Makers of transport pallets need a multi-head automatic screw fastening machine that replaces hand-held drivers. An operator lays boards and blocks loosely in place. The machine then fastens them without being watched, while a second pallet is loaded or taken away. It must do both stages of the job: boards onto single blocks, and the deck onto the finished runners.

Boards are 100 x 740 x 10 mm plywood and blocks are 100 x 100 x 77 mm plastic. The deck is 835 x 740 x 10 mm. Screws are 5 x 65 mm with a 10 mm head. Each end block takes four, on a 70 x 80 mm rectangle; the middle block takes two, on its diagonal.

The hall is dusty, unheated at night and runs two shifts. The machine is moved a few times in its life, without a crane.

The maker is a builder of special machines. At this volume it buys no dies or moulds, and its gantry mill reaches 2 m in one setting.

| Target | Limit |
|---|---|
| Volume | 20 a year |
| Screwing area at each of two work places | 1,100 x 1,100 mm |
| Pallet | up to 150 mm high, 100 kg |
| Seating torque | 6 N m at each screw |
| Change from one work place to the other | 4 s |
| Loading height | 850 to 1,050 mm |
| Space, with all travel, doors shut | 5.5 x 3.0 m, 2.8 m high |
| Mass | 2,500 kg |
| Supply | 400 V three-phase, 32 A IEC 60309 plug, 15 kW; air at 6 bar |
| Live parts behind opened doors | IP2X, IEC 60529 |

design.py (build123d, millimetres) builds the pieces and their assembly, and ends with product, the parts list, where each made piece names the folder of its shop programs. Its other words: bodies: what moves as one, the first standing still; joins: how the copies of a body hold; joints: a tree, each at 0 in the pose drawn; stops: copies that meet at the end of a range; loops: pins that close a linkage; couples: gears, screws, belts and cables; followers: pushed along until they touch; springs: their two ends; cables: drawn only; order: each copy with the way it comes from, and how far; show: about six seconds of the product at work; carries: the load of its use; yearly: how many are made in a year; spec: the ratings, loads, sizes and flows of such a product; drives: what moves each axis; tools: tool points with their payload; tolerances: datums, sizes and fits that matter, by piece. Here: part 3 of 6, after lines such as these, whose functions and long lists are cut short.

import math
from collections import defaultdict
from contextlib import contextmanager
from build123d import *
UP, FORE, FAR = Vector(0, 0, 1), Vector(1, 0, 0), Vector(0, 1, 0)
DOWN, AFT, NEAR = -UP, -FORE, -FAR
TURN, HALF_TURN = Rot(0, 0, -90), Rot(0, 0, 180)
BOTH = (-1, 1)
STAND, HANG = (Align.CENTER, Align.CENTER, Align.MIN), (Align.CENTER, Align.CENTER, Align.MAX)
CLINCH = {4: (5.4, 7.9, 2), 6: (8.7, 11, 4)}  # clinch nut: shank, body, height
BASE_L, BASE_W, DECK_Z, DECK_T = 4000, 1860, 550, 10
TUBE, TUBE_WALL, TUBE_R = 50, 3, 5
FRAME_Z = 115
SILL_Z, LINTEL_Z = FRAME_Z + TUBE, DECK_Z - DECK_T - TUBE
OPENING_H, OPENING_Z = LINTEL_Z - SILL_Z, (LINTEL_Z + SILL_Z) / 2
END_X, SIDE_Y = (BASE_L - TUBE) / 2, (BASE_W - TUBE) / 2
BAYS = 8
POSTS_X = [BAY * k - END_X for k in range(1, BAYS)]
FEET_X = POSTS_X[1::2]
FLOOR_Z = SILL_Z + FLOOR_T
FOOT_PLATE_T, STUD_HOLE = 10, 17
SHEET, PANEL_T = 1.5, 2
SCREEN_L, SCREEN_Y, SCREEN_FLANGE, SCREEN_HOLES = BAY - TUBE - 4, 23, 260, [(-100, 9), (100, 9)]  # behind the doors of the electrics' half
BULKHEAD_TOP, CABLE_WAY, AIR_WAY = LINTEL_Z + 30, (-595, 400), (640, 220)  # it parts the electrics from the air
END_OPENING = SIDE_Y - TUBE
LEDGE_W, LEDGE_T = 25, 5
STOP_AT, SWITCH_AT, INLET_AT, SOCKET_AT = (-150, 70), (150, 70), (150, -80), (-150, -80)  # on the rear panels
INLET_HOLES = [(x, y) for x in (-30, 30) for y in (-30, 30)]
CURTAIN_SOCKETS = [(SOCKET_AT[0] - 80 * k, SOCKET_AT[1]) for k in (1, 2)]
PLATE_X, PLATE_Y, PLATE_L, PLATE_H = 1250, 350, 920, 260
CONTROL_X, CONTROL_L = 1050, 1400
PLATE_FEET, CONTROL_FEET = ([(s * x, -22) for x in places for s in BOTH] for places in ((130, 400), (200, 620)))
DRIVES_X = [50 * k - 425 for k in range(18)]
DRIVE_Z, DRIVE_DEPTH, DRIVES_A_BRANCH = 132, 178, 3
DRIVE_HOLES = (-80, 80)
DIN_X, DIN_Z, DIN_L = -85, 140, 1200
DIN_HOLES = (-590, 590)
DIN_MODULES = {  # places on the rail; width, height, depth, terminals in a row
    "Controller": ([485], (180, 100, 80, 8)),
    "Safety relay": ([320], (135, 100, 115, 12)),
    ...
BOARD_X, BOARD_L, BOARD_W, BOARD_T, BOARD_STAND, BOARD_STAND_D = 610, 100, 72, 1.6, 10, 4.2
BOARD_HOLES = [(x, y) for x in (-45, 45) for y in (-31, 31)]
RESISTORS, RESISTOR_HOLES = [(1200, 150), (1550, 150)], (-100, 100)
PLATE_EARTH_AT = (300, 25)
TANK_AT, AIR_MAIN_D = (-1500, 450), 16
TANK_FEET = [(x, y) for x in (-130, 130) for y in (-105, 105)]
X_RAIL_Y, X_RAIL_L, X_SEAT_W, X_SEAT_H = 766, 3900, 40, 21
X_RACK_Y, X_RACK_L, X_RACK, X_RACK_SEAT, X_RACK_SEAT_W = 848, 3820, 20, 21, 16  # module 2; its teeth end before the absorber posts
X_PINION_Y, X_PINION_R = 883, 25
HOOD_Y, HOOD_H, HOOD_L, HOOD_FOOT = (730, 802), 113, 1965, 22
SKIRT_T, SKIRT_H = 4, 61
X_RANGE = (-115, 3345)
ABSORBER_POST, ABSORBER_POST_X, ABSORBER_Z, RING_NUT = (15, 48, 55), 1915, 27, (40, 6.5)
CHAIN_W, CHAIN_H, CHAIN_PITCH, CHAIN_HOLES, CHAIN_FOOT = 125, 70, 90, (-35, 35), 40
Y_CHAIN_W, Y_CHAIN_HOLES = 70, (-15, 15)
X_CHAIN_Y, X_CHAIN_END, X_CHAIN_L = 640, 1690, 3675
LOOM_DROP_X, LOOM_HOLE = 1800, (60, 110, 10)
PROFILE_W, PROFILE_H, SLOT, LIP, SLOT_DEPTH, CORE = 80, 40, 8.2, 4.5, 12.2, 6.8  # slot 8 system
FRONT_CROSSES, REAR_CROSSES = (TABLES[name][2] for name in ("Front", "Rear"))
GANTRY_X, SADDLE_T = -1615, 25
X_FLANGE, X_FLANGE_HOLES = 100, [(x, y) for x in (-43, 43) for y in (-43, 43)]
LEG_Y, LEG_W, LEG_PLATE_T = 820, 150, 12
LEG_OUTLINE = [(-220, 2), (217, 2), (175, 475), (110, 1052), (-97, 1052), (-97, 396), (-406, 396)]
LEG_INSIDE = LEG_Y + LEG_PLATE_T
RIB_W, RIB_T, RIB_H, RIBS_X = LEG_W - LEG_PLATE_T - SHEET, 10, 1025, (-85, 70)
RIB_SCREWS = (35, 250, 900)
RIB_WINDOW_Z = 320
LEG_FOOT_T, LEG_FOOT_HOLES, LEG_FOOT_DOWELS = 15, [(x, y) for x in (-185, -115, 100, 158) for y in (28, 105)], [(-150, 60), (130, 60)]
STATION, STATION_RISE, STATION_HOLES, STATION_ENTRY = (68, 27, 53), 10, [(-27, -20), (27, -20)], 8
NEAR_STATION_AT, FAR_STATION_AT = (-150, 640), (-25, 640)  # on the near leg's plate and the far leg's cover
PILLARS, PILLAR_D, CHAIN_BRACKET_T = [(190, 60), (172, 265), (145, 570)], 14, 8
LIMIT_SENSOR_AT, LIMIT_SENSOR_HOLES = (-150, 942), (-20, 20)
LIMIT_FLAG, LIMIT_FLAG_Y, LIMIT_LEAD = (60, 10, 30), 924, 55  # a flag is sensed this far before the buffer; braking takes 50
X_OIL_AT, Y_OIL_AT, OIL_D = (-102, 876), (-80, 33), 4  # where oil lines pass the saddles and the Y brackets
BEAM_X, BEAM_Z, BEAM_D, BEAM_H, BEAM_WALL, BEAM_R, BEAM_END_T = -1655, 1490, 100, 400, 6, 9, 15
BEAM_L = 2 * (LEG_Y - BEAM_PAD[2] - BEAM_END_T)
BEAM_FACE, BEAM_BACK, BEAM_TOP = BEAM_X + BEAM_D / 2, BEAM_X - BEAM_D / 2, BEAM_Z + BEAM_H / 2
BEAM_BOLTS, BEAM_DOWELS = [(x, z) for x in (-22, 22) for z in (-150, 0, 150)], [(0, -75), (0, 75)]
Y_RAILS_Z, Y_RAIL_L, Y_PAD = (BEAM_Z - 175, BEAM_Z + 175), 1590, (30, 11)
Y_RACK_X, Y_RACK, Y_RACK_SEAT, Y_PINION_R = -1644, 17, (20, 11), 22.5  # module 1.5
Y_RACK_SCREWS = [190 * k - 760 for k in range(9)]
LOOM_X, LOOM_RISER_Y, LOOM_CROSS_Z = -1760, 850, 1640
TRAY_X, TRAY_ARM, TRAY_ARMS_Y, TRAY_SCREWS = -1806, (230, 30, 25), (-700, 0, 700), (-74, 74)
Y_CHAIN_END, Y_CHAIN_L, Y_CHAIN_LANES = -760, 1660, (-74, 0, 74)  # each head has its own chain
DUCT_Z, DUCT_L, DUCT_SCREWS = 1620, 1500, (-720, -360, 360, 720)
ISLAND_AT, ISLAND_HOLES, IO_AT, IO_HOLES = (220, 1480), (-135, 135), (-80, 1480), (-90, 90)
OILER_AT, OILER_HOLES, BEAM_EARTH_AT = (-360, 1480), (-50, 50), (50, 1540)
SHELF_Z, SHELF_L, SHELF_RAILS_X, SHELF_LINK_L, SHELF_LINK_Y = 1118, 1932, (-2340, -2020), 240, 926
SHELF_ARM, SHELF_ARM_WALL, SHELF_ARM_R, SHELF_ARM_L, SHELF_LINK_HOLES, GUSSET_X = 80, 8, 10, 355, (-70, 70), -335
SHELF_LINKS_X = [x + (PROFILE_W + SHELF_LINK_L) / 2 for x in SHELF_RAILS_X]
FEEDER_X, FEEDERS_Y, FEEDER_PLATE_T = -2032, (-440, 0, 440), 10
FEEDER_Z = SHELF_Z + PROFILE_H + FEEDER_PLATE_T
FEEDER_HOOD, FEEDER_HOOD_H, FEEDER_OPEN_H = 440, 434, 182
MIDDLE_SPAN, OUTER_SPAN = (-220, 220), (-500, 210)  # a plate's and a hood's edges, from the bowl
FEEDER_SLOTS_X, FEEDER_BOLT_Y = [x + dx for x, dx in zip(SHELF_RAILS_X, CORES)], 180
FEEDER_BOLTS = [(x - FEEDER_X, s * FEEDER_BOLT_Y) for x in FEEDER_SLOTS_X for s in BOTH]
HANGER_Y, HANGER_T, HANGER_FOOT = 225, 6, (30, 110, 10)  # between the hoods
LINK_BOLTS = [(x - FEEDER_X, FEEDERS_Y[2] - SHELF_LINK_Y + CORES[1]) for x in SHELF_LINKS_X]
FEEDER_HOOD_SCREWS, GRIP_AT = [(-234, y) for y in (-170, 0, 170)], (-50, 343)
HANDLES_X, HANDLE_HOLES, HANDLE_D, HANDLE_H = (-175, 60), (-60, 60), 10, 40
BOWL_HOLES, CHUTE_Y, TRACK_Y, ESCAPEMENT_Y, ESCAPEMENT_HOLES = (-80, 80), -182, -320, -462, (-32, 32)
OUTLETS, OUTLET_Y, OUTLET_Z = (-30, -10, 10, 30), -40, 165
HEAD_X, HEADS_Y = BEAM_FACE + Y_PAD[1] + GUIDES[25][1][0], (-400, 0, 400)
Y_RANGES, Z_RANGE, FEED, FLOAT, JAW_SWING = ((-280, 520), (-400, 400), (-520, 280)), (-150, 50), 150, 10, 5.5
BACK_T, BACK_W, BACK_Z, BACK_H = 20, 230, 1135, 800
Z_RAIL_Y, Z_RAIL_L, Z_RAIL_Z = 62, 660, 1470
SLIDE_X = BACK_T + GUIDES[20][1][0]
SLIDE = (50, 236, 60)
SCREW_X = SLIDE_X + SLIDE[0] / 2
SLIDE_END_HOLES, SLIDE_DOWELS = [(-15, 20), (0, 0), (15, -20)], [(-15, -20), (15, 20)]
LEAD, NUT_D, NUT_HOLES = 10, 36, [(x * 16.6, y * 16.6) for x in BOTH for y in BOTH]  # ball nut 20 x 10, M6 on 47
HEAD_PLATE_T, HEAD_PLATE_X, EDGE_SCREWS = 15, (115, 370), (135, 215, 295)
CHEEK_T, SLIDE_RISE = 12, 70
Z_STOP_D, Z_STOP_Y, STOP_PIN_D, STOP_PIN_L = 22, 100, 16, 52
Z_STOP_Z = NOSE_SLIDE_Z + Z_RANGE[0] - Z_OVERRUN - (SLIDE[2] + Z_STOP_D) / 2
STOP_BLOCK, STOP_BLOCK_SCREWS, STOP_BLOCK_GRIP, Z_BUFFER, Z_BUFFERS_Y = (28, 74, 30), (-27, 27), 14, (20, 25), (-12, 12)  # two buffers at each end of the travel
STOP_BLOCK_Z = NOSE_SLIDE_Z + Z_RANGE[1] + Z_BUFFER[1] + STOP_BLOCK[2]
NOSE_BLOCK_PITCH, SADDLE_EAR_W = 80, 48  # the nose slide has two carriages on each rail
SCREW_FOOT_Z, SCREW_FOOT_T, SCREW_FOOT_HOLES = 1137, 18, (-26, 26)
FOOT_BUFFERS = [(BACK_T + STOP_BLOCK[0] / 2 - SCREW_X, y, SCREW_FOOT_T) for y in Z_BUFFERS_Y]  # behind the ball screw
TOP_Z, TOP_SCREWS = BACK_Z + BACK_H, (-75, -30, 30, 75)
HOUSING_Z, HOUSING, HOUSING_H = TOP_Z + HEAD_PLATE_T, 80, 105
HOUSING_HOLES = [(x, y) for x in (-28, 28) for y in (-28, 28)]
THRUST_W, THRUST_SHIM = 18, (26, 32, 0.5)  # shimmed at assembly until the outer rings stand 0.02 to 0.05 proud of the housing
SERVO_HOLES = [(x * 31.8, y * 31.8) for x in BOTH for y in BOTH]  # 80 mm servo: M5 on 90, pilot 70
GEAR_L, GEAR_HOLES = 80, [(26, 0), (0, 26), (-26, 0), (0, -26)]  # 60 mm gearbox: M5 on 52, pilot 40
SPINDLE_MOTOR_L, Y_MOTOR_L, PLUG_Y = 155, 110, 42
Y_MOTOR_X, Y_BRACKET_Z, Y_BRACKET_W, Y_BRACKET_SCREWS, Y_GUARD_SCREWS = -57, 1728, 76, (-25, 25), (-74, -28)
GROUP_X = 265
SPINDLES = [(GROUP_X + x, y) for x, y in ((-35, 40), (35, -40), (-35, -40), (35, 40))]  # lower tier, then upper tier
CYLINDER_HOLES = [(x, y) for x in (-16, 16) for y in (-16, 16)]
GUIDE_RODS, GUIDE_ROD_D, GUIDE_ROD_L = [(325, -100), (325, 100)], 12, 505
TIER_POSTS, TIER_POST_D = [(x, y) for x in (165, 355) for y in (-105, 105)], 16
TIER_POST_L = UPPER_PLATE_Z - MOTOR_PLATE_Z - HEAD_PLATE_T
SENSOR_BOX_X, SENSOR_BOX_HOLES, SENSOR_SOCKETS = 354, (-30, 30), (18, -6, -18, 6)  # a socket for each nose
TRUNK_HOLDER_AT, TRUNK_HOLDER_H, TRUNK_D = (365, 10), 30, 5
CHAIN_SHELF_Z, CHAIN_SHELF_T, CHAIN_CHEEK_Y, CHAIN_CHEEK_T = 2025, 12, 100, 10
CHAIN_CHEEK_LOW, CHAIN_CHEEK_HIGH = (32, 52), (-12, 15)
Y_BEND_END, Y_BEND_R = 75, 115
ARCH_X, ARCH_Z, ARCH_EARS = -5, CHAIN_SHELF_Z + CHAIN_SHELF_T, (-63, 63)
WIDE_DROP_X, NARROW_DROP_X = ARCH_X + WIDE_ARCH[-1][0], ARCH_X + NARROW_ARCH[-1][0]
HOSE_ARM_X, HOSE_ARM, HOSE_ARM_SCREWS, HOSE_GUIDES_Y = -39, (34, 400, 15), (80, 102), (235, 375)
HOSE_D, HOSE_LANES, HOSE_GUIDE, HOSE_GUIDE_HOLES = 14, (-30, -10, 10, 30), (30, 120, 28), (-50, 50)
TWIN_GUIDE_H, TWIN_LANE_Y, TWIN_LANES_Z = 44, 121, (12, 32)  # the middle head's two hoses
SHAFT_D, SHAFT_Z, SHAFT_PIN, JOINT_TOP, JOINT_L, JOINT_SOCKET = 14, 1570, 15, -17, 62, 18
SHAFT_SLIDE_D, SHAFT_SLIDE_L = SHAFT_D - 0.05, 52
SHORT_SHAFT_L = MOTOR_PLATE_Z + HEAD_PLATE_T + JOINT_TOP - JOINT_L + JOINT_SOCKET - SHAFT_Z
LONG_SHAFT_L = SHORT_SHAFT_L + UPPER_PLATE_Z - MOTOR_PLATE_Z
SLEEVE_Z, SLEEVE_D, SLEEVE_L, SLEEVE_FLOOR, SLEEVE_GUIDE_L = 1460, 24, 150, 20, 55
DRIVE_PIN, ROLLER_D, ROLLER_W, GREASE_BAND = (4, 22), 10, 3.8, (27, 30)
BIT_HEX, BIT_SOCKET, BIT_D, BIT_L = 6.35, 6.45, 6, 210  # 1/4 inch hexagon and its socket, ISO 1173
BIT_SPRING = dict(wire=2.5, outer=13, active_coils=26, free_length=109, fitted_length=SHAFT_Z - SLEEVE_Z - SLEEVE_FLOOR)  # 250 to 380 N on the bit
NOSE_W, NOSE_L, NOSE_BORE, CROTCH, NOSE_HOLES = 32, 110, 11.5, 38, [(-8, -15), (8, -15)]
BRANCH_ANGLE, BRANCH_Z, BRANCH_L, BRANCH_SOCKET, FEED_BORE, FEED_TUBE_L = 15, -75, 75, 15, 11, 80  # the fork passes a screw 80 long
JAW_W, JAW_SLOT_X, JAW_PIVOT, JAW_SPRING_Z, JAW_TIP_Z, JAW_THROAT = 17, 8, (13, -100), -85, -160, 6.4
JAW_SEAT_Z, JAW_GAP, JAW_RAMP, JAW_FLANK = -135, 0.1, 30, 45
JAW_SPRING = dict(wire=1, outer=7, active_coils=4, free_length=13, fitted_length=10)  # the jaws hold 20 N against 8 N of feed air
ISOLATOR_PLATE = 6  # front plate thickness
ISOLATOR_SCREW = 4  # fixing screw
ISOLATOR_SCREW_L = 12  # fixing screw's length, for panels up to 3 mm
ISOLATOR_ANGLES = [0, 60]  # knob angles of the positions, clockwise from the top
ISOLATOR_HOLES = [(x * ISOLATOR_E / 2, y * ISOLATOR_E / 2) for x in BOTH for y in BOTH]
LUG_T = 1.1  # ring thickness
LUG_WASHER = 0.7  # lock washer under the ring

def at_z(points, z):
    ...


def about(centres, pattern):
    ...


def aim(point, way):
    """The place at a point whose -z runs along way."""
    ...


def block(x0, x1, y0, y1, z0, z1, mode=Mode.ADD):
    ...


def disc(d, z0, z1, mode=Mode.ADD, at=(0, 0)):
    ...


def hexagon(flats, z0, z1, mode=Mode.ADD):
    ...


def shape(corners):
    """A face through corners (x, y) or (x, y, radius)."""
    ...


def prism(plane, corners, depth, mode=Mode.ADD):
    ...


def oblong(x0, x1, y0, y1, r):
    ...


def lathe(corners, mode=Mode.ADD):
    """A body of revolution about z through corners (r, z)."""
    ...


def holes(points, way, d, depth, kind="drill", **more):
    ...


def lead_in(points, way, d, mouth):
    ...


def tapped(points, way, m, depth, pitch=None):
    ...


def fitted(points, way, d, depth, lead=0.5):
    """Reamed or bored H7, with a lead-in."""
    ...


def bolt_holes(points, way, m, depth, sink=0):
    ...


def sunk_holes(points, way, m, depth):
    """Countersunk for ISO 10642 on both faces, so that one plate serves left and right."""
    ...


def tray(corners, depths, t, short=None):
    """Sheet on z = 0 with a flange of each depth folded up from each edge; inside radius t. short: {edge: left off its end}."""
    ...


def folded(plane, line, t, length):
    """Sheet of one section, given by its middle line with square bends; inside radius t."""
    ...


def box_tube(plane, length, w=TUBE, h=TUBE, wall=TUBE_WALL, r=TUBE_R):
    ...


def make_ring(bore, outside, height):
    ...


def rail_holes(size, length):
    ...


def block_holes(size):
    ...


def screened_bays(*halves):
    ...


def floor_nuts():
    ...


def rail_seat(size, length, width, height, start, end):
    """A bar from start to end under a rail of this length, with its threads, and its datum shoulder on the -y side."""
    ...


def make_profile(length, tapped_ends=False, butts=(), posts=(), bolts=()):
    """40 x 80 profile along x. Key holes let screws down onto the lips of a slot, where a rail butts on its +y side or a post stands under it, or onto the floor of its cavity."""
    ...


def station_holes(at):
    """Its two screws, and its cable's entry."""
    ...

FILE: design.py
def make_leg_rib():
    """It stands on z = 0 and runs out from the leg plate at y = 0."""
    with BuildPart() as rib:
        block(-RIB_T / 2, RIB_T / 2, 0, RIB_W, 0, RIB_H)
        prism(Plane.YZ.offset(-RIB_T / 2), oblong(10, 70, RIB_WINDOW_Z - 45, RIB_WINDOW_Z + 25, 6), RIB_T, Mode.SUBTRACT)
        tapped([(0, RIB_W, z) for z in RIB_SCREWS], NEAR, 5, 12)
    return rib.part


def make_leg_foot():
    t, gap, x = LEG_FOOT_T, X_FLANGE / 2 + 4, LIMIT_SENSOR_AT[0]
    notch = [(x + 10, 132, 5), (x + 10, 102, 4), (x - 10, 102, 4), (x - 10, 132, 5)]  # for the limit sensor's lead
    with BuildPart() as foot:
        prism(Plane.XY.offset(-t / 2), [(-205, 0), (-gap, 0), (-gap, 106, 6), (gap, 106, 6), (gap, 0), (205, 0), (205, 132, 5), *notch, (-205, 132, 5)], t)
        bolt_holes(at_z(LEG_FOOT_HOLES, t / 2), DOWN, 10, t)
        fitted(at_z(LEG_FOOT_DOWELS, t / 2), DOWN, 8, t)
        holes([(X_OIL_AT[0], X_OIL_AT[1] - LEG_INSIDE, t / 2)], DOWN, OIL_D + 2, t)
    return foot.part


def make_cover_pillar():
    with BuildPart() as pillar:
        disc(PILLAR_D, 0, RIB_W)
        tapped([(0, 0, RIB_W)], DOWN, 5, 12)
    return pillar.part


def leg_cover_screws():
    return PILLARS + [(RIBS_X[0], LEG_FOOT_T + z) for z in RIB_SCREWS]


def leg_cover():
    d = LEG_W - 0.5
    tray(LEG_OUTLINE, [0, d, d, d, d - LEG_PLATE_T, 0, d], SHEET, short={4: 130})
    bolt_holes(at_z(leg_cover_screws(), 0), UP, 5, SHEET)


def make_far_leg_cover():
    fixings, entry = station_holes(FAR_STATION_AT)
    with BuildPart() as cover:
        leg_cover()
        holes(fixings, UP, CLINCH[4][0], SHEET)
        holes(entry, UP, 2 * STATION_ENTRY, SHEET)
    return cover.part


def make_near_leg_cover():
    with BuildPart() as cover:
        leg_cover()
        mirror(about=Plane.XY, mode=Mode.REPLACE)
    return cover.part


def shelf_arm_screws():
    return [SHELF_RAILS_X[1], *[SHELF_LINKS_X[1] + x for x in SHELF_LINK_HOLES]]


def make_shelf_arm():
    with BuildPart() as arm:
        box_tube(Plane.YZ, SHELF_ARM_L, SHELF_ARM, SHELF_ARM, SHELF_ARM_WALL, SHELF_ARM_R)
        tapped([(x - BEAM_BACK + SHELF_ARM_L / 2, 0, SHELF_ARM / 2) for x in shelf_arm_screws()], DOWN, 8, SHELF_ARM_WALL)
    return arm.part


def make_arm_gusset():
    with BuildPart() as gusset:
        prism(Plane.YZ.offset(-RIB_T / 2), [(0, 0), (0, -110), (20, -110), (128, -20), (128, 0)], RIB_T)
    return gusset.part


def make_chain_bracket():
    with BuildPart() as bracket:
        block(-25, 25, -CHAIN_W / 2, LEG_Y - X_CHAIN_Y, 0, CHAIN_BRACKET_T)
        bolt_holes([(0, y, 0) for y in CHAIN_HOLES], UP, 6, CHAIN_BRACKET_T)
    return bracket.part


def make_beam():
    units = [(y + dy, z) for (y, z), spacing in ((ISLAND_AT, ISLAND_HOLES), (IO_AT, IO_HOLES), (OILER_AT, OILER_HOLES)) for dy in spacing]
    with BuildPart() as beam:
        box_tube(Plane.XZ, BEAM_L, BEAM_D, BEAM_H, BEAM_WALL, BEAM_R)
        tapped([(-BEAM_D / 2, y, z - BEAM_Z) for y, z in units + [(y, DUCT_Z - 18) for y in DUCT_SCREWS]], FORE, 5, BEAM_WALL)
    return beam.part


def make_beam_end():
    t = BEAM_END_T
    with BuildPart() as end:
        with BuildSketch():
            RectangleRounded(BEAM_D, BEAM_H, BEAM_R)
        extrude(amount=t)
        tapped(at_z(BEAM_BOLTS, t), DOWN, 10, t)
        fitted(at_z(BEAM_DOWELS, t), DOWN, 8, t)
    return end.part


def make_rail_pad():
    with BuildPart() as pad:
        rail_seat(25, Y_RAIL_L, *Y_PAD, -Y_RAIL_L / 2, Y_RAIL_L / 2)
    return pad.part


def make_rack_pad():
    w, h = Y_RACK_SEAT
    with BuildPart() as pad:
        Box(w, Y_RAIL_L, h, align=STAND)
        tapped([(0, y, h) for y in Y_RACK_SCREWS], DOWN, 5, h)
    return pad.part


def make_tray_arm():
    length, w, h = TRAY_ARM
    with BuildPart() as arm:
        block(-90, length - 90, -w / 2, w / 2, -h / 2, h / 2)
        tapped([(x, 0, h / 2) for x in TRAY_SCREWS], DOWN, 4, 10)
    return arm.part


def make_chain_tray():
    """y counts from the middle of the beam."""
    t, w = PANEL_T, Y_CHAIN_LANES[2] + Y_CHAIN_W / 2 + 4
    with BuildPart() as trough:
        folded(Plane.XZ.offset(-Y_CHAIN_END), [(-w, 14), (-w, t / 2), (w, t / 2), (w, 14)], t, -Y_CHAIN_L)
        bolt_holes([(x, y, t) for x in TRAY_SCREWS for y in TRAY_ARMS_Y], DOWN, 4, t)
        bolt_holes([(x + dx, Y_CHAIN_END + 15, t) for x in Y_CHAIN_LANES for dx in Y_CHAIN_HOLES], DOWN, 6, t)
    return trough.part


def make_loom_duct():
    t, loom = PANEL_T, LOOM_X - BEAM_BACK
    with BuildPart() as duct:
        folded(Plane.XZ.offset(-DUCT_L / 2), [(-t / 2, -30), (-t / 2, t / 2), (loom - 49, t / 2), (loom - 49, 36)], t, DUCT_L)
        prism(Plane.XY, oblong(loom - 17, loom + 17, -170, 330, 8), t, Mode.SUBTRACT)
        bolt_holes([(-t, y, -18) for y in DUCT_SCREWS], FORE, 5, t)
    return duct.part


def make_shelf_hanger():
    """It carries both shelf rails from the beam and arches over the duct and the units on its back. Built flat: x from the beam's back, y from the shop's floor."""
    top, low, tail = BEAM_TOP + 22, FEEDER_Z + HANGER_FOOT[2], FEEDER_SLOTS_X[0] - HANGER_FOOT[0] / 2 - BEAM_BACK
    heel, arch = BEAM_TOP - BEAM_H + 10, -120
    outline = [(35, BEAM_TOP), (35, top), (arch - 35, top, 20), (tail, low + 37, 10), (tail, low), (-195, low, 20), (0, heel),
               (0, heel + 35), (arch, heel + 35, 10), (arch, BEAM_TOP - 22, 10), (0, BEAM_TOP - 22), (0, BEAM_TOP)]
    with BuildPart() as hanger:
        prism(Plane.XY.offset(-HANGER_T / 2), outline, HANGER_T)
        prism(Plane.XY.offset(-HANGER_T / 2), [(tail + 75, low + 45, 10), (-210, low + 45, 10), (arch - 45, low + 75, 10), (arch - 45, top - 70, 10)], HANGER_T, Mode.SUBTRACT)
    return hanger.part


def make_hanger_foot():
    """It lies across two feeder plates, under their screws."""
    w, length, t = HANGER_FOOT
    with BuildPart() as foot:
        prism(Plane.XY, oblong(-w / 2, w / 2, -length / 2, length / 2, 3), t)
        bolt_holes([(0, s * (FEEDERS_Y[2] / 2 - FEEDER_BOLT_Y), t) for s in BOTH], DOWN, 8, t)
    return foot.part


def make_shelf_rail():
    ends = [s * SHELF_LINK_Y for s in BOTH]
    return make_profile(SHELF_L, butts=ends, bolts=ends)


def make_shelf_link():
    return make_profile(SHELF_LINK_L, tapped_ends=True, bolts=SHELF_LINK_HOLES)

def feeder_plate(span, bolts, feet):
    """About the bowl's axis."""
    t = FEEDER_PLATE_T
    prism(Plane.XY.offset(-t / 2), oblong(SHELF_RAILS_X[0] - PROFILE_W / 2 - FEEDER_X, FEEDER_HOOD / 2, *span, 3), t)
    bolt_holes(at_z(bolts + [(x, 0) for x in BOWL_HOLES], t / 2), DOWN, 8, t)
    tapped(at_z(feet, t / 2), DOWN, 6, t)
    tapped(at_z(about([(0, sum(span) / 2)], FEEDER_HOOD_SCREWS), t / 2), DOWN, 5, t)


def make_middle_feeder_plate():
    with BuildPart() as plate:
        feeder_plate(MIDDLE_SPAN, FEEDER_BOLTS, [(CHUTE_Y, y) for y in ESCAPEMENT_HOLES])
    return plate.part


def make_outer_feeder_plate():
    with BuildPart() as plate:  # it ties the shelf's rear links to its front rail
        feeder_plate(OUTER_SPAN, FEEDER_BOLTS + LINK_BOLTS, [(x, y) for x in ESCAPEMENT_HOLES for y in (TRACK_Y, ESCAPEMENT_Y)])
    return plate.part


def make_inner_side():
    a = FEEDER_HOOD / 2
    with BuildPart() as side:
        prism(Plane.XZ.offset(-PANEL_T / 2), [(-a, 0), (-106, 0), (-106, FEEDER_OPEN_H, 4), (a, FEEDER_OPEN_H, 4), (a, FEEDER_HOOD_H, 4), (-a, FEEDER_HOOD_H, 4)], PANEL_T)
    return side.part


def make_feeder_side():
    with BuildPart() as side:
        add(make_inner_side())
        with Locations((GRIP_AT[0], 0, GRIP_AT[1])):
            Box(36, PANEL_T, 46, mode=Mode.SUBTRACT)
    return side.part


def handle_screws():
    return [(x, y, FEEDER_HOOD_H - PANEL_T) for x in HANDLES_X for y in HANDLE_HOLES]


def make_feeder_hood(span):
    """About its own middle."""
    t, width = PANEL_T, span[1] - span[0] - 2 * PANEL_T
    a, top = (FEEDER_HOOD - t) / 2, FEEDER_HOOD_H - t / 2
    with BuildPart() as hood:
        folded(Plane.XZ.offset(-width / 2), [(-a - 26, t / 2), (-a, t / 2), (-a, top), (a, top), (a, 310)], t, width)
        prism(Plane.XY.offset(FEEDER_HOOD_H), oblong(-130, 20, 110 - width / 2, width / 2 - 110, 30), -t, Mode.SUBTRACT)  # filling hole
        bolt_holes(at_z(FEEDER_HOOD_SCREWS, t), DOWN, 5, t)
        bolt_holes(handle_screws(), UP, 5, t)
        if span == MIDDLE_SPAN:  # its hoses leave at the back
            prism(Plane.YZ.offset(-FEEDER_HOOD / 2), oblong(-30, 30, OUTLET_Z - 20, OUTLET_Z + 20, 8), t, Mode.SUBTRACT)
    return hood.part


def make_middle_feeder_hood():
    return make_feeder_hood(MIDDLE_SPAN)


def make_outer_feeder_hood():
    return make_feeder_hood(OUTER_SPAN)


def make_hood_grip():
    with BuildPart() as grip:
        prism(Plane.XY, oblong(-21, 21, -26, 26, 4), -2)
        block(-17.9, 17.9, -22.9, 22.9, 0, 14)
        for s in BOTH:
            prism(Plane.XZ.offset(-10), [(s * 17.9, PANEL_T), (s * 18.5, PANEL_T), (s * 17.9, PANEL_T + 5)], 20)  # barbs
        block(-16.5, 16.5, -21.5, 21.5, -2, 12.5, Mode.SUBTRACT)
    return grip.part


# ---------------------------------------------------------------- head


def y_block_screws():
    return about([(s * Z_RAIL_Y, z - BACK_Z) for s in BOTH for z in Y_RAILS_Z], block_holes(25))


def make_back_plate():
    t = BACK_T
    with BuildPart() as plate:
        block(0, t, -BACK_W / 2, BACK_W / 2, 0, BACK_H)
        bolt_holes([(t, y, z) for y, z in y_block_screws()], AFT, 6, t, 7)
        bolt_holes([(t, y, Y_BRACKET_Z + HEAD_PLATE_T / 2 - BACK_Z) for y in Y_BRACKET_SCREWS], AFT, 6, t, 7)
        bolt_holes([(t, y, SCREW_FOOT_Z + SCREW_FOOT_T / 2 - BACK_Z) for y in SCREW_FOOT_HOLES], AFT, 6, t)
        tapped([(t, s * Z_RAIL_Y, Z_RAIL_Z - BACK_Z + z) for s in BOTH for z in rail_holes(20, Z_RAIL_L)], AFT, 5, 13)
        tapped([(t, s * Z_STOP_Y, Z_STOP_Z - BACK_Z) for s in BOTH], AFT, 10, t)
        tapped([(t, y, STOP_BLOCK_Z - BACK_Z) for y in STOP_BLOCK_SCREWS], AFT, 8, t)
        tapped([(t / 2, y, BACK_H) for y in TOP_SCREWS], DOWN, 6, 16)
        for s in BOTH:
            tapped([(t / 2, s * BACK_W / 2, BACK_H - 60)], NEAR * s, 6, 13)
    return plate.part


def gearbox_seats(centres):
    t = HEAD_PLATE_T
    fitted(at_z(centres, t), DOWN, 40, t)
    bolt_holes(at_z(about(centres, GEAR_HOLES), t), DOWN, 5, t)


def make_y_bracket():
    t, w = HEAD_PLATE_T, Y_BRACKET_W / 2
    with BuildPart() as bracket:
        prism(Plane.XY, [(0, -w), (0, w), (Y_MOTOR_X - w, w, 10), (Y_MOTOR_X - w, -w, 10)], t)
        gearbox_seats([(Y_MOTOR_X, 0)])
        holes([(*Y_OIL_AT, t)], DOWN, OIL_D + 0.2, t)
        tapped([(0, y, t / 2) for y in Y_BRACKET_SCREWS], AFT, 6, 16)
        for s in BOTH:
            tapped([(x, s * w, t / 2) for x in Y_GUARD_SCREWS], NEAR * s, 4, 9)
    return bracket.part


def make_pinion_guard():
    """It hangs beside the Y bracket and clears the beam and the rack by 3."""
    beam, top = BEAM_TOP + 3 - Y_BRACKET_Z, HEAD_PLATE_T
    rack = beam + Y_RACK_SEAT[1] + Y_RACK
    with BuildPart() as guard:
        prism(Plane.XZ.offset(-PANEL_T / 2), [(-75, beam, 2), (-1, beam, 2), (-1, top, 2), (-98, top, 2), (-98, rack, 2), (-75, rack, 2)], PANEL_T)
        bolt_holes([(x, PANEL_T / 2, top / 2) for x in Y_GUARD_SCREWS], NEAR, 4, PANEL_T)
    return guard.part


def make_top_plate():
    t = HEAD_PLATE_T
    with BuildPart() as plate:
        prism(Plane.XY, oblong(-70, 120, -BACK_W / 2, BACK_W / 2, 3), t)
        holes([(SCREW_X, 0, t)], DOWN, 27, t, "flat")
        bolt_holes([(BACK_T / 2, y, t) for y in TOP_SCREWS], DOWN, 6, t, 7)
        bolt_holes(at_z(about([(SCREW_X, 0)], HOUSING_HOLES), t), DOWN, 6, t)
        bolt_holes([(x, s * CHAIN_CHEEK_Y, t) for x in CHAIN_CHEEK_LOW for s in BOTH], DOWN, 5, t)
    return plate.part


def make_screw_housing():
    h = HOUSING_H
    with BuildPart() as housing:
        Box(HOUSING, HOUSING, h, align=STAND)
        fitted([(0, 0, h)], DOWN, 70, 4)
        holes([(0, 0, h)], DOWN, 46, h - 24, "flat")
        fitted([(0, 0, 0)], UP, 32, THRUST_W + THRUST_SHIM[2])  # a pair of 7002 and their shim
        holes([(0, 0, 0)], UP, 27, 24, "flat")
        holes([(13, -HOUSING / 2, z) for z in (44, 81)], FAR, 10, 28)  # for the coupling's key
        tapped(at_z(SERVO_HOLES, h), DOWN, 5, 13)
        tapped(at_z(HOUSING_HOLES, 0), UP, 6, 14)
    return housing.part


def make_screw_foot():
    t = SCREW_FOOT_T
    with BuildPart() as foot:
        prism(Plane.XY, [(BACK_T - SCREW_X, -36), (25, -36, 15), (25, 36, 15), (BACK_T - SCREW_X, 36)], t)
        fitted([(0, 0, t)], DOWN, 31.98, 9)  # N7 for a 6002
        holes([(0, 0, t)], DOWN, 27, t, "flat")
        tapped([(BACK_T - SCREW_X, y, t / 2) for y in SCREW_FOOT_HOLES], FORE, 6, 14)
        tapped(FOOT_BUFFERS, DOWN, 6, t)
    return foot.part


def slide_screws():
    return [(s * Z_RAIL_Y + y, z) for s in BOTH for z, y in block_holes(20)]


def saddle_holes(bored):
    """bored: the way that the nut's bore is made."""
    x, y, z = (v / 2 for v in SLIDE)
    fitted([bored * -z], bored, NUT_D, 2 * z)
    bolt_holes([(x, v, w) for v, w in slide_screws()], AFT, 5, 2 * x, 15)
    for s in BOTH:
        tapped([(u, s * y, w) for u, w in SLIDE_END_HOLES], NEAR * s, 6, 16)
        fitted([(u, s * y, w) for u, w in SLIDE_DOWELS], NEAR * s, 8, 15)


def make_slide_saddle():
    with BuildPart() as saddle:
        Box(*SLIDE)
        saddle_holes(DOWN)
    return saddle.part


def nose_saddle_outline():
    """Corners (y, z); an ear rises to the second carriage on each rail."""
    _, y, z = (v / 2 for v in SLIDE)
    inner, outer = (Z_RAIL_Y + s * SADDLE_EAR_W / 2 for s in BOTH)
    half = [(y, -z), (y, z), (outer, z, 8.5), (outer, z + NOSE_BLOCK_PITCH), (inner, z + NOSE_BLOCK_PITCH), (inner, z, 8.5)]
    return half + [(-v, *rest) for v, *rest in half[::-1]]


def make_nose_saddle():
    x, _, z = (v / 2 for v in SLIDE)
    with BuildPart() as saddle:
        prism(Plane.YZ.offset(-x), nose_saddle_outline(), 2 * x)
        saddle_holes(UP)
        bolt_holes([(x, v, w + NOSE_BLOCK_PITCH) for v, w in slide_screws()], AFT, 5, 2 * x, 15)
        tapped(at_z(NUT_HOLES, z), DOWN, 6, 13)
        tapped([(-x, y, 0) for y in STOP_BLOCK_SCREWS], FORE, 8, 18)
    return saddle.part


def make_stop_block():
    """One stands on the back plate between the rails, where the motor slide passes over it; one is on the back of the nose saddle."""
    t, w, h = STOP_BLOCK
    with BuildPart() as stop:
        block(0, t, -w / 2, w / 2, -h / 2, h / 2)
        bolt_holes([(t, y, 0) for y in STOP_BLOCK_SCREWS], AFT, 8, t, t - STOP_BLOCK_GRIP)
        tapped([(t / 2, y, -h / 2) for y in Z_BUFFERS_Y], UP, 6, 13)
    return stop.part


def cheek_screws():
    """To the saddle, and to the plate."""
    return about([(SCREW_X, SLIDE_RISE)], SLIDE_END_HOLES), [(x, HEAD_PLATE_T / 2) for x in EDGE_SCREWS]


def cheek_dowels():
    """They carry the moment of the screwing thrust."""
    return about([(SCREW_X, SLIDE_RISE)], SLIDE_DOWELS)


def make_slide_cheek():
    t, top, front = CHEEK_T, SLIDE_RISE + SLIDE[2] / 2, HEAD_PLATE_X[1]
    with BuildPart() as cheek:
        prism(Plane.XZ.offset(-t / 2), [(SLIDE_X, 0), (front, 0), (front, 45), (225, 45, 12), (165, top), (SLIDE_X, top)], t)
        for m, points in zip((6, 5), cheek_screws()):
            sunk_holes([(x, t / 2, z) for x, z in points], NEAR, m, t)  # flush heads leave the Y buffers their stroke
        fitted([(x, t / 2, z) for x, z in cheek_dowels()], NEAR, 8, t)
    return cheek.part


def slide_plate():
    t, w = HEAD_PLATE_T, SLIDE[1] / 2
    block(*HEAD_PLATE_X, -w, w, 0, t)
    for s in BOTH:
        tapped([(x, s * w, t / 2) for x in EDGE_SCREWS], NEAR * s, 5, 15)


def plug_points(spindles):
    return [(x, y + math.copysign(PLUG_Y, y)) for x, y in spindles]


def make_motor_plate():
    t = HEAD_PLATE_T
    with BuildPart() as plate:
        slide_plate()
        gearbox_seats(SPINDLES)
        bolt_holes(at_z(about([(GROUP_X, 0)], CYLINDER_HOLES), t), DOWN, 8, t, 8.5)
        fitted(at_z(GUIDE_RODS, 0), UP, 18, t)
        tapped([(*TRUNK_HOLDER_AT, 0)], UP, 4, t)
        bolt_holes(at_z(TIER_POSTS, t), DOWN, 6, t)
        holes(at_z(plug_points(SPINDLES[:2]), t), DOWN, 14, t)
        tapped([(NARROW_DROP_X, y, t) for y in ARCH_EARS], DOWN, 5, t)
        prism(Plane.XY, oblong(NARROW_DROP_X - 10, NARROW_DROP_X + 10, -30, 30, 6), t, Mode.SUBTRACT)
    return plate.part


def make_upper_plate():
    t = HEAD_PLATE_T
    with BuildPart() as plate:
        prism(Plane.XY, oblong(145, 392, -125, 125, 4), t)
        gearbox_seats(SPINDLES[2:])
        bolt_holes(at_z(TIER_POSTS, t), DOWN, 6, t)
        holes(at_z(plug_points(SPINDLES[2:]), t), DOWN, 14, t)
        tapped([(WIDE_DROP_X, y, t) for y in ARCH_EARS], DOWN, 5, t)
        prism(Plane.XY, oblong(WIDE_DROP_X - 10, WIDE_DROP_X + 10, -39, 39, 6), t, Mode.SUBTRACT)
    return plate.part


def nose_place(x, y):
    """A nose's branch leans away from the middle of the head."""
    return Pos(x, y) * Rot(0, 0, 0 if y > 0 else 180)


def make_nose_plate():
    t = HEAD_PLATE_T
    with BuildPart() as plate:
        slide_plate()
        fitted(at_z(SPINDLES, t), DOWN, 10, t)
        for x, y in SPINDLES:
            place = nose_place(x, y)
            bolt_holes([(place * Pos(u, v, t)).position for u, v in NOSE_HOLES], DOWN, 5, t)
            prism(Plane(place), oblong(-9, 9, 11, 40, 6), t, Mode.SUBTRACT)
        tapped([(GROUP_X, 0, t)], DOWN, 18, t, 1.5)
        bolt_holes(at_z(GUIDE_RODS, t), DOWN, 6, t)
        tapped([(SENSOR_BOX_X, y, t) for y in SENSOR_BOX_HOLES], DOWN, 4, t)
    return plate.part


def make_guide_rod():
    with BuildPart() as rod:
        disc(GUIDE_ROD_D, 0, GUIDE_ROD_L)
        chamfer(rod.edges().filter_by(GeomType.CIRCLE), 0.5)
        tapped([(0, 0, 0)], UP, 6, 14)
    return rod.part


def make_tier_post():
    with BuildPart() as post:
        disc(TIER_POST_D, 0, TIER_POST_L)
        chamfer(post.edges().filter_by(GeomType.CIRCLE), 0.5)
        tapped([(0, 0, 0)], UP, 6, 14)
        tapped([(0, 0, TIER_POST_L)], DOWN, 6, 14)
    return post.part


def stop_pin_outline():
    r = STOP_PIN_D / 2
    return [(4, -19), (5, -18), (5, -3), (3.85, -3), (3.85, 0), (r, 0), (r, STOP_PIN_L - 0.5), (r - 0.5, STOP_PIN_L)]


def make_stop_pin():
    with BuildPart() as pin:
        outline = stop_pin_outline()
        lathe([(0, outline[0][1]), *outline, (0, outline[-1][1])])
        holes([(0, -STOP_PIN_D / 2, STOP_PIN_L - 8)], FAR, 5, STOP_PIN_D)  # for a tommy bar
    return pin.part


def make_chain_cheek():
    h, t = CHAIN_SHELF_Z - HOUSING_Z, CHAIN_CHEEK_T
    with BuildPart() as cheek:
        prism(Plane.XZ.offset(-t / 2), [(20, 0), (72, 0), (30, h), (-40, h)], t)
        tapped([(x, 0, 0) for x in CHAIN_CHEEK_LOW], UP, 5, 12)
        tapped([(x, 0, h) for x in CHAIN_CHEEK_HIGH], DOWN, 5, 12)
    return cheek.part


def make_chain_shelf():
    t, w, lanes = CHAIN_SHELF_T, BACK_W / 2, [TRAY_X + x - HEAD_X for x in Y_CHAIN_LANES]
    with BuildPart() as shelf:
        prism(Plane.XY, [(-56, -w, 3), (30, -w, 3), (30, w, 3), (lanes[0] - 30, w, 3), (lanes[0] - 30, Y_BEND_END - 5, 3), (-56, Y_BEND_END - 5, 10)], t)
        prism(Plane.XY, oblong(ARCH_X - 15, ARCH_X + 12, -39, 39, 6), t, Mode.SUBTRACT)
        bolt_holes([(x, s * CHAIN_CHEEK_Y, t) for x in CHAIN_CHEEK_HIGH for s in BOTH], DOWN, 5, t)
        bolt_holes([(x + dx, Y_BEND_END + CHAIN_FOOT / 2, t) for x in lanes for dx in Y_CHAIN_HOLES], DOWN, 6, t)
        tapped([(ARCH_X, y, t) for y in ARCH_EARS], DOWN, 5, t)
        tapped([(HOSE_ARM_X, s * y, t) for y in HOSE_ARM_SCREWS for s in BOTH], DOWN, 6, t)
    return shelf.part


def make_hose_arm():
    """y counts from the middle of the head."""
    w, length, t = HOSE_ARM
    with BuildPart() as arm:
        prism(Plane.XY, oblong(-w / 2, w / 2, HOSE_ARM_SCREWS[0] - 10, HOSE_ARM_SCREWS[0] - 10 + length, 4), t)
        bolt_holes([(0, y, t) for y in HOSE_ARM_SCREWS], DOWN, 6, t)
        tapped([(0, y + dy, t) for y in HOSE_GUIDES_Y for dy in HOSE_GUIDE_HOLES], DOWN, 5, t)
    return arm.part


def make_hose_guide():
    w, _, h = HOSE_GUIDE
    with BuildPart() as guide:
        Box(*HOSE_GUIDE, align=STAND)
        holes([(w / 2, y, h / 2) for y in HOSE_LANES], AFT, HOSE_D + 2, w)
        bolt_holes([(0, y, h) for y in HOSE_GUIDE_HOLES], DOWN, 5, h, 7)
    return guide.part


def make_twin_guide():
    """y counts from the middle of the head."""
    w, h = HOSE_GUIDE[0], TWIN_GUIDE_H
    with BuildPart() as guide:
        block(-w / 2, w / 2, HOSE_ARM_SCREWS[0] - 9, TWIN_LANE_Y + 13, 0, h)
        holes([(w / 2, TWIN_LANE_Y, z) for z in TWIN_LANES_Z], AFT, HOSE_D + 2, w)
        bolt_holes([(0, y, h) for y in HOSE_ARM_SCREWS], DOWN, 6, h, 14)
    return guide.part


# ---------------------------------------------------------------- spindle and nose


def make_drive_shaft(length):
    with BuildPart() as shaft:
        disc(SHAFT_SLIDE_D, 0, SHAFT_SLIDE_L)  # it slides in the sleeve
        disc(SHAFT_D, SHAFT_SLIDE_L, length)
        chamfer([e for e in shaft.edges().filter_by(GeomType.CIRCLE) if abs(e.center().Z - SHAFT_SLIDE_L) > 1], 0.5)
        holes([(0, -SHAFT_D / 2, SHAFT_PIN)], FAR, DRIVE_PIN[0] - 0.02, SHAFT_D, "fit")  # reamed undersize for the press fit
        holes([(0, -SHAFT_D / 2, length - JOINT_SOCKET / 2)], FAR, 4, SHAFT_D)
    return shaft.part


def make_short_shaft():
    return make_drive_shaft(SHORT_SHAFT_L)


def make_long_shaft():
    return make_drive_shaft(LONG_SHAFT_L)


def sleeve_slot():
    """Its middle, its length and its width."""
    return SHAFT_Z - SLEEVE_Z + SHAFT_PIN - FLOAT / 2, FLOAT + ROLLER_D + 0.1, ROLLER_D + 0.1


def make_bit_sleeve():
    middle, length, width = sleeve_slot()
    with BuildPart() as sleeve:
        disc(SLEEVE_D, 0, SLEEVE_L)
        chamfer(sleeve.edges().filter_by(GeomType.CIRCLE), 0.5)
        holes([(0, 0, SLEEVE_L)], DOWN, SHAFT_D - 0.2, SLEEVE_L - SLEEVE_FLOOR, "flat", mouth=SHAFT_D + 1)
        disc(SHAFT_D, SLEEVE_L - SLEEVE_GUIDE_L, SLEEVE_L, Mode.SUBTRACT)
        lead_in([(0, 0, SLEEVE_L)], DOWN, SHAFT_D, SHAFT_D + 1)
        hexagon(BIT_SOCKET, 0, SLEEVE_FLOOR, Mode.SUBTRACT)
        with BuildSketch(Plane.XZ):
            with Locations((0, middle)):
                SlotOverall(length, width, rotation=90)
        extrude(amount=SLEEVE_D, both=True, mode=Mode.SUBTRACT)
        tapped([(0, SLEEVE_D / 2, SLEEVE_FLOOR / 2)], NEAR, 4, SLEEVE_D)
    return sleeve.part


BRANCH = Pos(0, 0, BRANCH_Z) * Rot(-BRANCH_ANGLE, 0, 0)


def on_branch(across, along, x=0):
    return (BRANCH * Pos(x, across, along)).position


def nose_outline():
    """Corners (y, z) of the nose, seen along x."""
    lip, slope = on_branch(11, BRANCH_L), math.tan(math.radians(BRANCH_ANGLE))
    return [(-22, 0), (-22, -20), (-12, -30, 8), (-12, -NOSE_L), (12, -NOSE_L), (12, lip.Z - (lip.Y - 12) / slope, 8), (lip.Y, lip.Z), (lip.Y + lip.Z / slope, 0)]


def jaw_slot():
    """Corners (y, z) of the slot that a jaw swings in."""
    w = JAW_W / 2 + 0.1
    return [(-w, -NOSE_L - 15), (w, -NOSE_L - 15), (w, -73, 5.5), (-w, -73, 5.5)]


def make_nose():
    down_branch = on_branch(0, 0) - on_branch(0, 1)
    with BuildPart() as nose:
        prism(Plane.YZ.offset(-NOSE_W / 2), nose_outline(), NOSE_W)
        for s in BOTH:
            prism(Plane.YZ.offset(s * JAW_SLOT_X), jaw_slot(), s * NOSE_W, Mode.SUBTRACT)
        holes([(0, 0, -NOSE_L)], UP, NOSE_BORE, NOSE_L - CROTCH, "flat")  # it ends short of a feather edge with the branch
        holes([(0, 0, 0)], DOWN, BIT_D + 1, CROTCH)
        fitted([(0, 0, 0)], DOWN, 10.1, 10)  # it slips over the bit's bush
        holes([on_branch(0, BRANCH_L)], down_branch, FEED_BORE, BRANCH_L - 1)
        holes([on_branch(0, BRANCH_L)], down_branch, HOSE_D + 0.1, BRANCH_SOCKET, "flat")
        tapped([on_branch(0, BRANCH_L - 8, NOSE_W / 2)], AFT, 4, 10)
        tapped(at_z(NOSE_HOLES, 0), DOWN, 5, 12)
        holes([(s * JAW_PIVOT[0], -12, JAW_PIVOT[1]) for s in BOTH], FAR, 3, 24)
    return nose.part


def jaw_outline():
    """Corners (x, z) of the jaw, in the nose's coordinates; shut, its shoulder bears on the nose's end."""
    arm, top, out = JAW_SLOT_X + 2, -NOSE_L, JAW_SLOT_X + JAW_SPRING["fitted_length"] + 2
    return [(arm, -79), (arm, top - 3, 3.4), (4, top), (JAW_GAP, top), (JAW_GAP, JAW_TIP_Z), (7, JAW_TIP_Z), (NOSE_W / 2, -118), (out, -92), (out, -79)]


def jaw_channel():
    """Corners (r, z) of the channel between two jaws: the screw's head rests on its ramp."""
    bore, throat = NOSE_BORE / 2, JAW_THROAT / 2
    return [(bore, -NOSE_L), (bore, JAW_SEAT_Z, 3), (throat, JAW_SEAT_Z - (bore - throat) / math.tan(math.radians(JAW_RAMP))), (throat, JAW_TIP_Z - 1)]


def make_jaw():
    """The channel is a vee with a round bottom, so the head wedges on flat flanks and never rides an edge; open, the jaws pass a head of 11.5."""
    channel = jaw_channel()
    profile = [(0, channel[0][1]), *channel, (0, channel[-1][1])]
    flanks = [Plane.XZ.rotated((0, 0, s * JAW_FLANK)) for s in BOTH]
    with BuildPart() as jaw:
        prism(Plane.XZ.offset(-JAW_W / 2), jaw_outline(), JAW_W)
        revolve((flanks[0] * shape(profile)).faces(), Axis.Z, 2 * JAW_FLANK, mode=Mode.SUBTRACT)
        for s, flank in zip(BOTH, flanks):
            prism(flank, profile, -s * JAW_W, Mode.SUBTRACT)
        holes([(JAW_PIVOT[0], JAW_W / 2, JAW_PIVOT[1])], NEAR, 3.2, JAW_W)
        holes([(JAW_SLOT_X + 2, 0, JAW_SPRING_Z)], FORE, JAW_SPRING["outer"] + 0.5, JAW_SPRING["fitted_length"] - 2, "flat")
    return jaw.part


def make_feed_tube():
    return make_ring(FEED_BORE, HOSE_D, FEED_TUBE_L)


def make_bit_spring():
    return make_ring(BIT_SPRING["outer"] - 2 * BIT_SPRING["wire"], BIT_SPRING["outer"], BIT_SPRING["fitted_length"])


def make_jaw_spring():
    return make_ring(JAW_SPRING["outer"] - 2 * JAW_SPRING["wire"], JAW_SPRING["outer"], JAW_SPRING["fitted_length"])


# ---------------------------------------------------------------- assembly: each copy is named, placed and ordered as it is fitted

PLACES, BODIES, CAP_SCREWS = defaultdict(list), defaultdict(list, base=[]), {}
JOINS, JOINTS, STOPS, COUPLES, LOOPS, FOLLOWERS, SPRINGS, DRIVES, TOOLS, CABLES = ([] for _ in range(10))
ORDER, WHERE = [[]], [(Pos(), "base")]
SIDES = (Pos(), HALF_TURN)
FLIP, UPRIGHT = Rot(180, 0, 0), Rot(90, 0, 0)
STANDARDS = {"Screw": "ISO4762", "Button screw": "ISO7380", "Sunk screw": "ISO10642", "Set screw": "ISO4026"}
REAR_RAILS = [f"Cross rail-{k + 1}" for k in range(len(REAR_CROSSES))]


@contextmanager
def on(frame=Pos(), body=None):
    """What follows is placed in this frame and moves with this body."""
    WHERE.append((WHERE[-1][0] * frame, body or WHERE[-1][1]))
    yield
    WHERE.pop()


def point(p):
    return [round(v, 3) for v in (TURN * WHERE[-1][0] * Pos(Vector(p))).position]


def heading(way):
    return [round(a - b, 3) for a, b in zip(point(way), point((0, 0, 0)))]


def frame_at(origin, x, z):
    return Plane(Vector(origin), x, z).location


def step(names, way=UP, travel=150, path=None):
    ORDER[-1].append({"put": list(names), **({"path": [heading(move) for move in path]} if path else {"from": heading(way), "travel": travel})})


@contextmanager
def aside(name, *approach, **more):
    """What follows is built on the bench and fitted as one."""
    ORDER.append([])
    yield
    name, steps = f"{name} {sum(map(len, PLACES.values()))}", ORDER.pop()
    ORDER[-1].append({"group": name, "steps": steps})
    step(["@" + name], *approach, **more)


def place(piece, places=(Pos(),), body=None):
    names = [f"{piece}-{len(PLACES[piece]) + k + 1}" for k in range(len(places))]
    PLACES[piece] += [TURN * WHERE[-1][0] * p for p in places]
    BODIES[body or WHERE[-1][1]] += names
    return names


def put(piece, places=(Pos(),), *approach, body=None, **more):
    names = place(piece, places, body)
    step(names, *approach, **more)
    return names


def spots(points, z=0):
    return [Pos(x, y, z) for x, y in points]


def screws(m, length, points, way, kind="Screw", path=None):
    piece = f"{kind} M{m}x{length}"
    CAP_SCREWS[piece] = {"bought": f"{STANDARDS[kind]} M{m}x{length}", "finish": "zinc steel" if kind == "Button screw" else "blackened steel"}
    return put(piece, [aim(p, way) for p in points], -Vector(way), length + 15, path=path)


def sunk_screws(m, length, points, way):
    return screws(m, length, [Vector(p) + way * 0.03 * m for p in points], way, "Sunk screw")


def join(kind, these, *others):
    """Each of these to its own one, or to the only one, of each list of others."""
    for those in others:
        JOINS.extend([a, b, kind] for a, b in zip(these, those * len(these)))


def joint(name, kind, at, axis, travel=None, **more):
    """The body of this name moves on the one in hand."""
    JOINTS.append({"name": name, "type": kind, "on": WHERE[-1][1], "moves": name, "at": point(at), "axis": heading(axis), **({"range": list(travel)} if travel else {}), **more})


def stop(name, at, between):
    STOPS.append({"joint": name, "at": at, "between": between})


def geared(follower, driver, ratio, between):
    COUPLES.append({"follows": follower, "drive": driver, "ratio": round(ratio, 4), "between": between, "unit": True})


def build_frame():
    low, high = FRAME_Z + TUBE / 2, LINTEL_Z + TUBE / 2
    rails = put("Bottom rail", [Pos(0, -SIDE_Y, low)])
    ties = put("Cross tube", [Pos(x, 0, low) for x in FEET_X])
    rails += put("Bottom rail", [HALF_TURN * Pos(0, -SIDE_Y, low)])
    join("weld", ties, rails[:1], rails[1:])
    corners, sills = {}, {}
    for e in BOTH:
        corners[e] = put("Corner post", [Pos(e * END_X, s * SIDE_Y, OPENING_Z) for s in BOTH])
        sills[e] = put("End sill", [Pos(e * END_X, 0, low)], UP, 450)
        join("weld", corners[e], rails, sills[e])
    with aside("floor", UP, 450):
        floor = put("Floor", [Pos(0, 0, SILL_Z)])
        clinch_nuts(6, at_z(floor_nuts(), SILL_Z), UP, floor)
    join("weld", ties + sills[-1] + sills[1], floor)
    middle = put("Frame post", [Pos(x, 0, OPENING_Z) for x in (-END_X, *FEET_X, END_X)])
    join("weld", middle, sills[-1] + ties + sills[1])
    earth_stud(FRAME_EARTH, middle[-1:])
    earth_stud(SITE_EARTH, middle[:1])
    tops, posts = [], []
    for k, (turn, top) in enumerate(zip(SIDES, ("Near top rail", "Far top rail"))):
        posts.append(put("Frame post", [turn * Pos(x, -SIDE_Y, OPENING_Z) for x in POSTS_X]))
        tops += put(top, [turn * Pos(0, -SIDE_Y, high)])
        join("weld", posts[k], rails[k:k + 1], tops[k:])
        join("weld", [corners[e][k] for e in BOTH], tops[k:])
    joists = put("Cross tube", [Pos(x, 0, high) for x in (-END_X, *POSTS_X, END_X)])
    join("weld", joists[1:-1], tops[:1], tops[1:])
    join("weld", middle, joists[::2])
    for e, joist in zip(BOTH, (joists[:1], joists[-1:])):
        join("weld", corners[e], joist)
        for s, tube in zip(BOTH, (sills[e], joist)):
            ledges = [panel_frame(e, side) * Pos(0, s * (OPENING_H - LEDGE_W) / 2, PANEL_T) for side in BOTH]
            join("weld", put("Ledge", ledges, FORE * e), tube)
    with on(frame_at((-TUBE / 2, 0, 0), FAR, FORE)), aside("bulkhead", FAR, 450):
        wall = put("Bulkhead")
        join("snap", put("Bulkhead grommet", [p * TURN for p in spots((CABLE_WAY, AIR_WAY))]), wall)
    join("weld", wall, [middle[len(middle) // 2]], [joists[BAYS // 2]])
    deck = put("Deck", [Pos(0, 0, DECK_Z)])
    join("weld", tops + joists, deck)
    for piece, y in (("Rail seat", X_RAIL_Y), ("Short rail seat", X_RAIL_Y), ("Skirt", HOOD_Y[1] - SKIRT_T / 2)):
        join("weld", put(piece, [Pos(0, s * y, DECK_Z) for s in BOTH]), deck)
    for turn in SIDES:
        join("weld", put("Rack seat", [Pos(0, s * X_RACK_Y, DECK_Z) * turn for s in BOTH]), deck)
    flags = [(GANTRY_X + LIMIT_SENSOR_AT[0] + end - s * (LIMIT_LEAD - LIMIT_FLAG[0] / 2), s * LIMIT_FLAG_Y) for s, end in zip(BOTH, X_RANGE)]
    join("weld", put("Limit flag", spots(flags, DECK_Z)), deck)
    join("snap", put("Loom grommet", [Pos(LOOM_DROP_X, X_CHAIN_Y, DECK_Z)]), deck)

    ends = [(e, s) for e in BOTH for s in BOTH]
    for e, s in ends:
        with on(frame_at((e * ABSORBER_POST_X, s * X_PINION_Y, DECK_Z), FORE * e, UP)), aside("absorber post"):
            join("weld", put("Absorber post"), deck, put("Absorber weld nut", [aim((0, 0, ABSORBER_Z), FORE)], AFT, 30))
    feet = [(Pos(x, s * SIDE_Y), "Foot plate", Pos(), rail) for x in FEET_X for s, rail in zip(BOTH, rails)]
    feet += [(Pos(e * END_X, 0), "Foot plate", TURN, sills[e][0]) for e in BOTH]
    feet += [(Pos(e * END_X, s * SIDE_Y), "Corner plate", frame_at(DOWN * FOOT_PLATE_T / 2, FORE * e, DOWN * e * s), corners[e][s > 0]) for e, s in ends]
    for foot, piece, lie, tube in feet:
        with on(foot):
            with on(Pos(0, 0, FRAME_Z)), aside("foot plate", DOWN):
                join("weld", put(piece, [lie]), [tube], put("Weld nut"))
            with aside("foot", DOWN):
                step(place("Foot stud") + place("Foot pad"))
                put("Nut M16", [Pos(0, 0, 39)])  # it is run up against the plate once the machine is levelled
    return [[corners[-1][0], *posts[0], corners[1][0]], [corners[1][1], *posts[1], corners[-1][1]]]


def panel_frame(e, s):
    """The outer face of an end panel; y is up and z points into the cabinet."""
    return frame_at((e * BASE_L / 2, s * (TUBE + END_OPENING) / 2, OPENING_Z), NEAR * e, AFT * e)


DRIVE_PLATE, CONTROL_PLATE = Pos(PLATE_X, PLATE_Y, FLOOR_Z), Pos(CONTROL_X, -PLATE_Y, FLOOR_Z) * HALF_TURN
PLATE_EARTH, PANEL_EARTH = frame_at((PLATE_EARTH_AT[0], 0, PLATE_EARTH_AT[1]), FORE, FAR), Pos(0, -90, PANEL_T)  # an earth wire leaves along x
FRAME_EARTH, BEAM_EARTH = frame_at((END_X - TUBE / 2, 0, FLOOR_Z + 50), NEAR, AFT), frame_at((BEAM_BACK, *BEAM_EARTH_AT), UP, AFT)
SITE_EARTH = frame_at((-BASE_L / 2, 0, FLOOR_Z + 50), DOWN, AFT)  # for the second, fixed earth that the drives' leakage asks for

def earth_lug(z):
    put("Lock washer", [Pos(0, 0, z)], UP, 30)
    step(place("Lug terminal", [Pos(0, 0, z + LUG_WASHER)]) + place("Lug sleeve", [Pos(0, 0, z + LUG_WASHER)]), UP, 30)


def earth_stud(frame, host):
    with on(frame):
        join("weld", put("Earth stud", [Pos()], UP, 30), host)
        earth_lug(1)
        put("Nut M6", [Pos(0, 0, 1 + LUG_WASHER + LUG_T)], UP, 30)


def clinch_nuts(m, points, way, sheet):
    join("press", put(f"Clinch nut M{m}", [aim(p, way) for p in points], -way, 30), sheet)


def build_cabinet():
    over_ledge = UP * (LEDGE_W + 3)
    with on(DRIVE_PLATE):
        with aside("drives", path=[over_ledge, FORE * 1300]):
            plate = put("Drive plate")
            clinch_nuts(4, [(x, -PANEL_T, DRIVE_Z + z) for x in DRIVES_X for z in DRIVE_HOLES], FAR, plate)
            with on(PLATE_EARTH):
                clinch_nuts(6, [(0, 0, -PANEL_T)], UP, plate)
                earth_lug(0)
                screws(6, 12, [(0, 0, LUG_WASHER + LUG_T)], DOWN)
            put("Servo drive", [Pos(x, 0, DRIVE_Z) for x in DRIVES_X], FAR)
            screws(4, 8, [(x, 4, DRIVE_Z + z) for x in DRIVES_X for z in DRIVE_HOLES], NEAR)
        screws(6, 12, at_z(PLATE_FEET, PANEL_T), DOWN)
    with on(Pos(0, 0, FLOOR_Z)):
        put("Braking resistor", [p * UPRIGHT for p in spots(RESISTORS)], path=[over_ledge, FORE * 1300])
        screws(6, 12, [(x + dx, y, 4) for x, y in RESISTORS for dx in RESISTOR_HOLES], DOWN, path=[UP * 50, FORE * 1300])
    with on(CONTROL_PLATE):
        with aside("controls", path=[over_ledge, AFT * 1800]):
            plate = put("Control plate")
            clinch_nuts(4, [(DIN_X + x, -PANEL_T, DIN_Z) for x in DIN_HOLES], FAR, plate)
            rail = put("DIN rail", [Pos(DIN_X, 0, DIN_Z)], FAR)
            for piece, (places, _) in DIN_MODULES.items():
                join("clamp", put(piece, [Pos(DIN_X + x, 0, DIN_Z) for x in places], AFT, DIN_L), rail)
            screws(4, 8, [(DIN_X + x, 1, DIN_Z) for x in DIN_HOLES], NEAR, "Button screw")
            with on(frame_at((BOARD_X, 0, DIN_Z), AFT, FAR)):
                join("press", put("Board standoff", spots(BOARD_HOLES, -PANEL_T), DOWN, 30), plate)
                put("Brake board", [Pos(0, 0, BOARD_STAND)])
                screws(3, 8, at_z(BOARD_HOLES, BOARD_STAND + BOARD_T), DOWN)
        screws(6, 12, at_z(CONTROL_FEET, PANEL_T), DOWN)
    with on(Pos(*TANK_AT, FLOOR_Z)):
        put("Air tank", path=[over_ledge, AFT * 800])
        screws(6, 12, at_z(TANK_FEET, 4), DOWN, path=[UP * 40, AFT * 800])
    for turn, half in zip(SIDES, (1, -1)):
        with on(turn * Pos(0, -SIDE_Y, OPENING_Z)):
            put("Screen", spots(screened_bays(half)), NEAR)
            for way in (UP, DOWN):
                screws(5, 10, at_z(about(screened_bays(half), SCREEN_HOLES), way.Z * (OPENING_H / 2 - SHEET)), way, "Button screw")


def stop_station():
    put("Station base")
    screws(4, 8, at_z(STATION_HOLES, 2.5), DOWN)
    step(place("Station lid") + place("Station button", [Pos(0, 0, STATION[2])]))


def through_panel(piece, at, nut):
    name = put(piece, [Pos(*at) * FLIP], DOWN)
    put(f"Panel nut M{nut}", [Pos(*at, PANEL_T)])
    return name


def fit_mains_panel():
    earth_stud(PANEL_EARTH, put("Mains panel"))
    seat = [Pos(*SWITCH_AT) * Rot(0, 180, 0)]
    put("Isolator body", seat)
    step(place("Isolator plate", seat) + place("Isolator knob", seat, "main switch"), DOWN)
    joint("main switch", "hinge", (*SWITCH_AT, 0), UP, ISOLATOR_ANGLES)
    screws(ISOLATOR_SCREW, ISOLATOR_SCREW_L, at_z(about([SWITCH_AT], ISOLATOR_HOLES), 2.5 - ISOLATOR_PLATE), UP, "Button screw")
    put("Mains inlet", [Pos(*INLET_AT) * FLIP], DOWN)
    screws(4, 12, at_z(about([INLET_AT], INLET_HOLES), -6), UP, "Button screw")
    put("Nut M4", spots(about([INLET_AT], INLET_HOLES), PANEL_T))


def fit_air_panel():
    put("Air panel")
    through_panel("Air inlet", INLET_AT, 25)
    through_panel("Console socket", SOCKET_AT, 25)
    for at in CURTAIN_SOCKETS:
        through_panel("Curtain socket", at, 25)
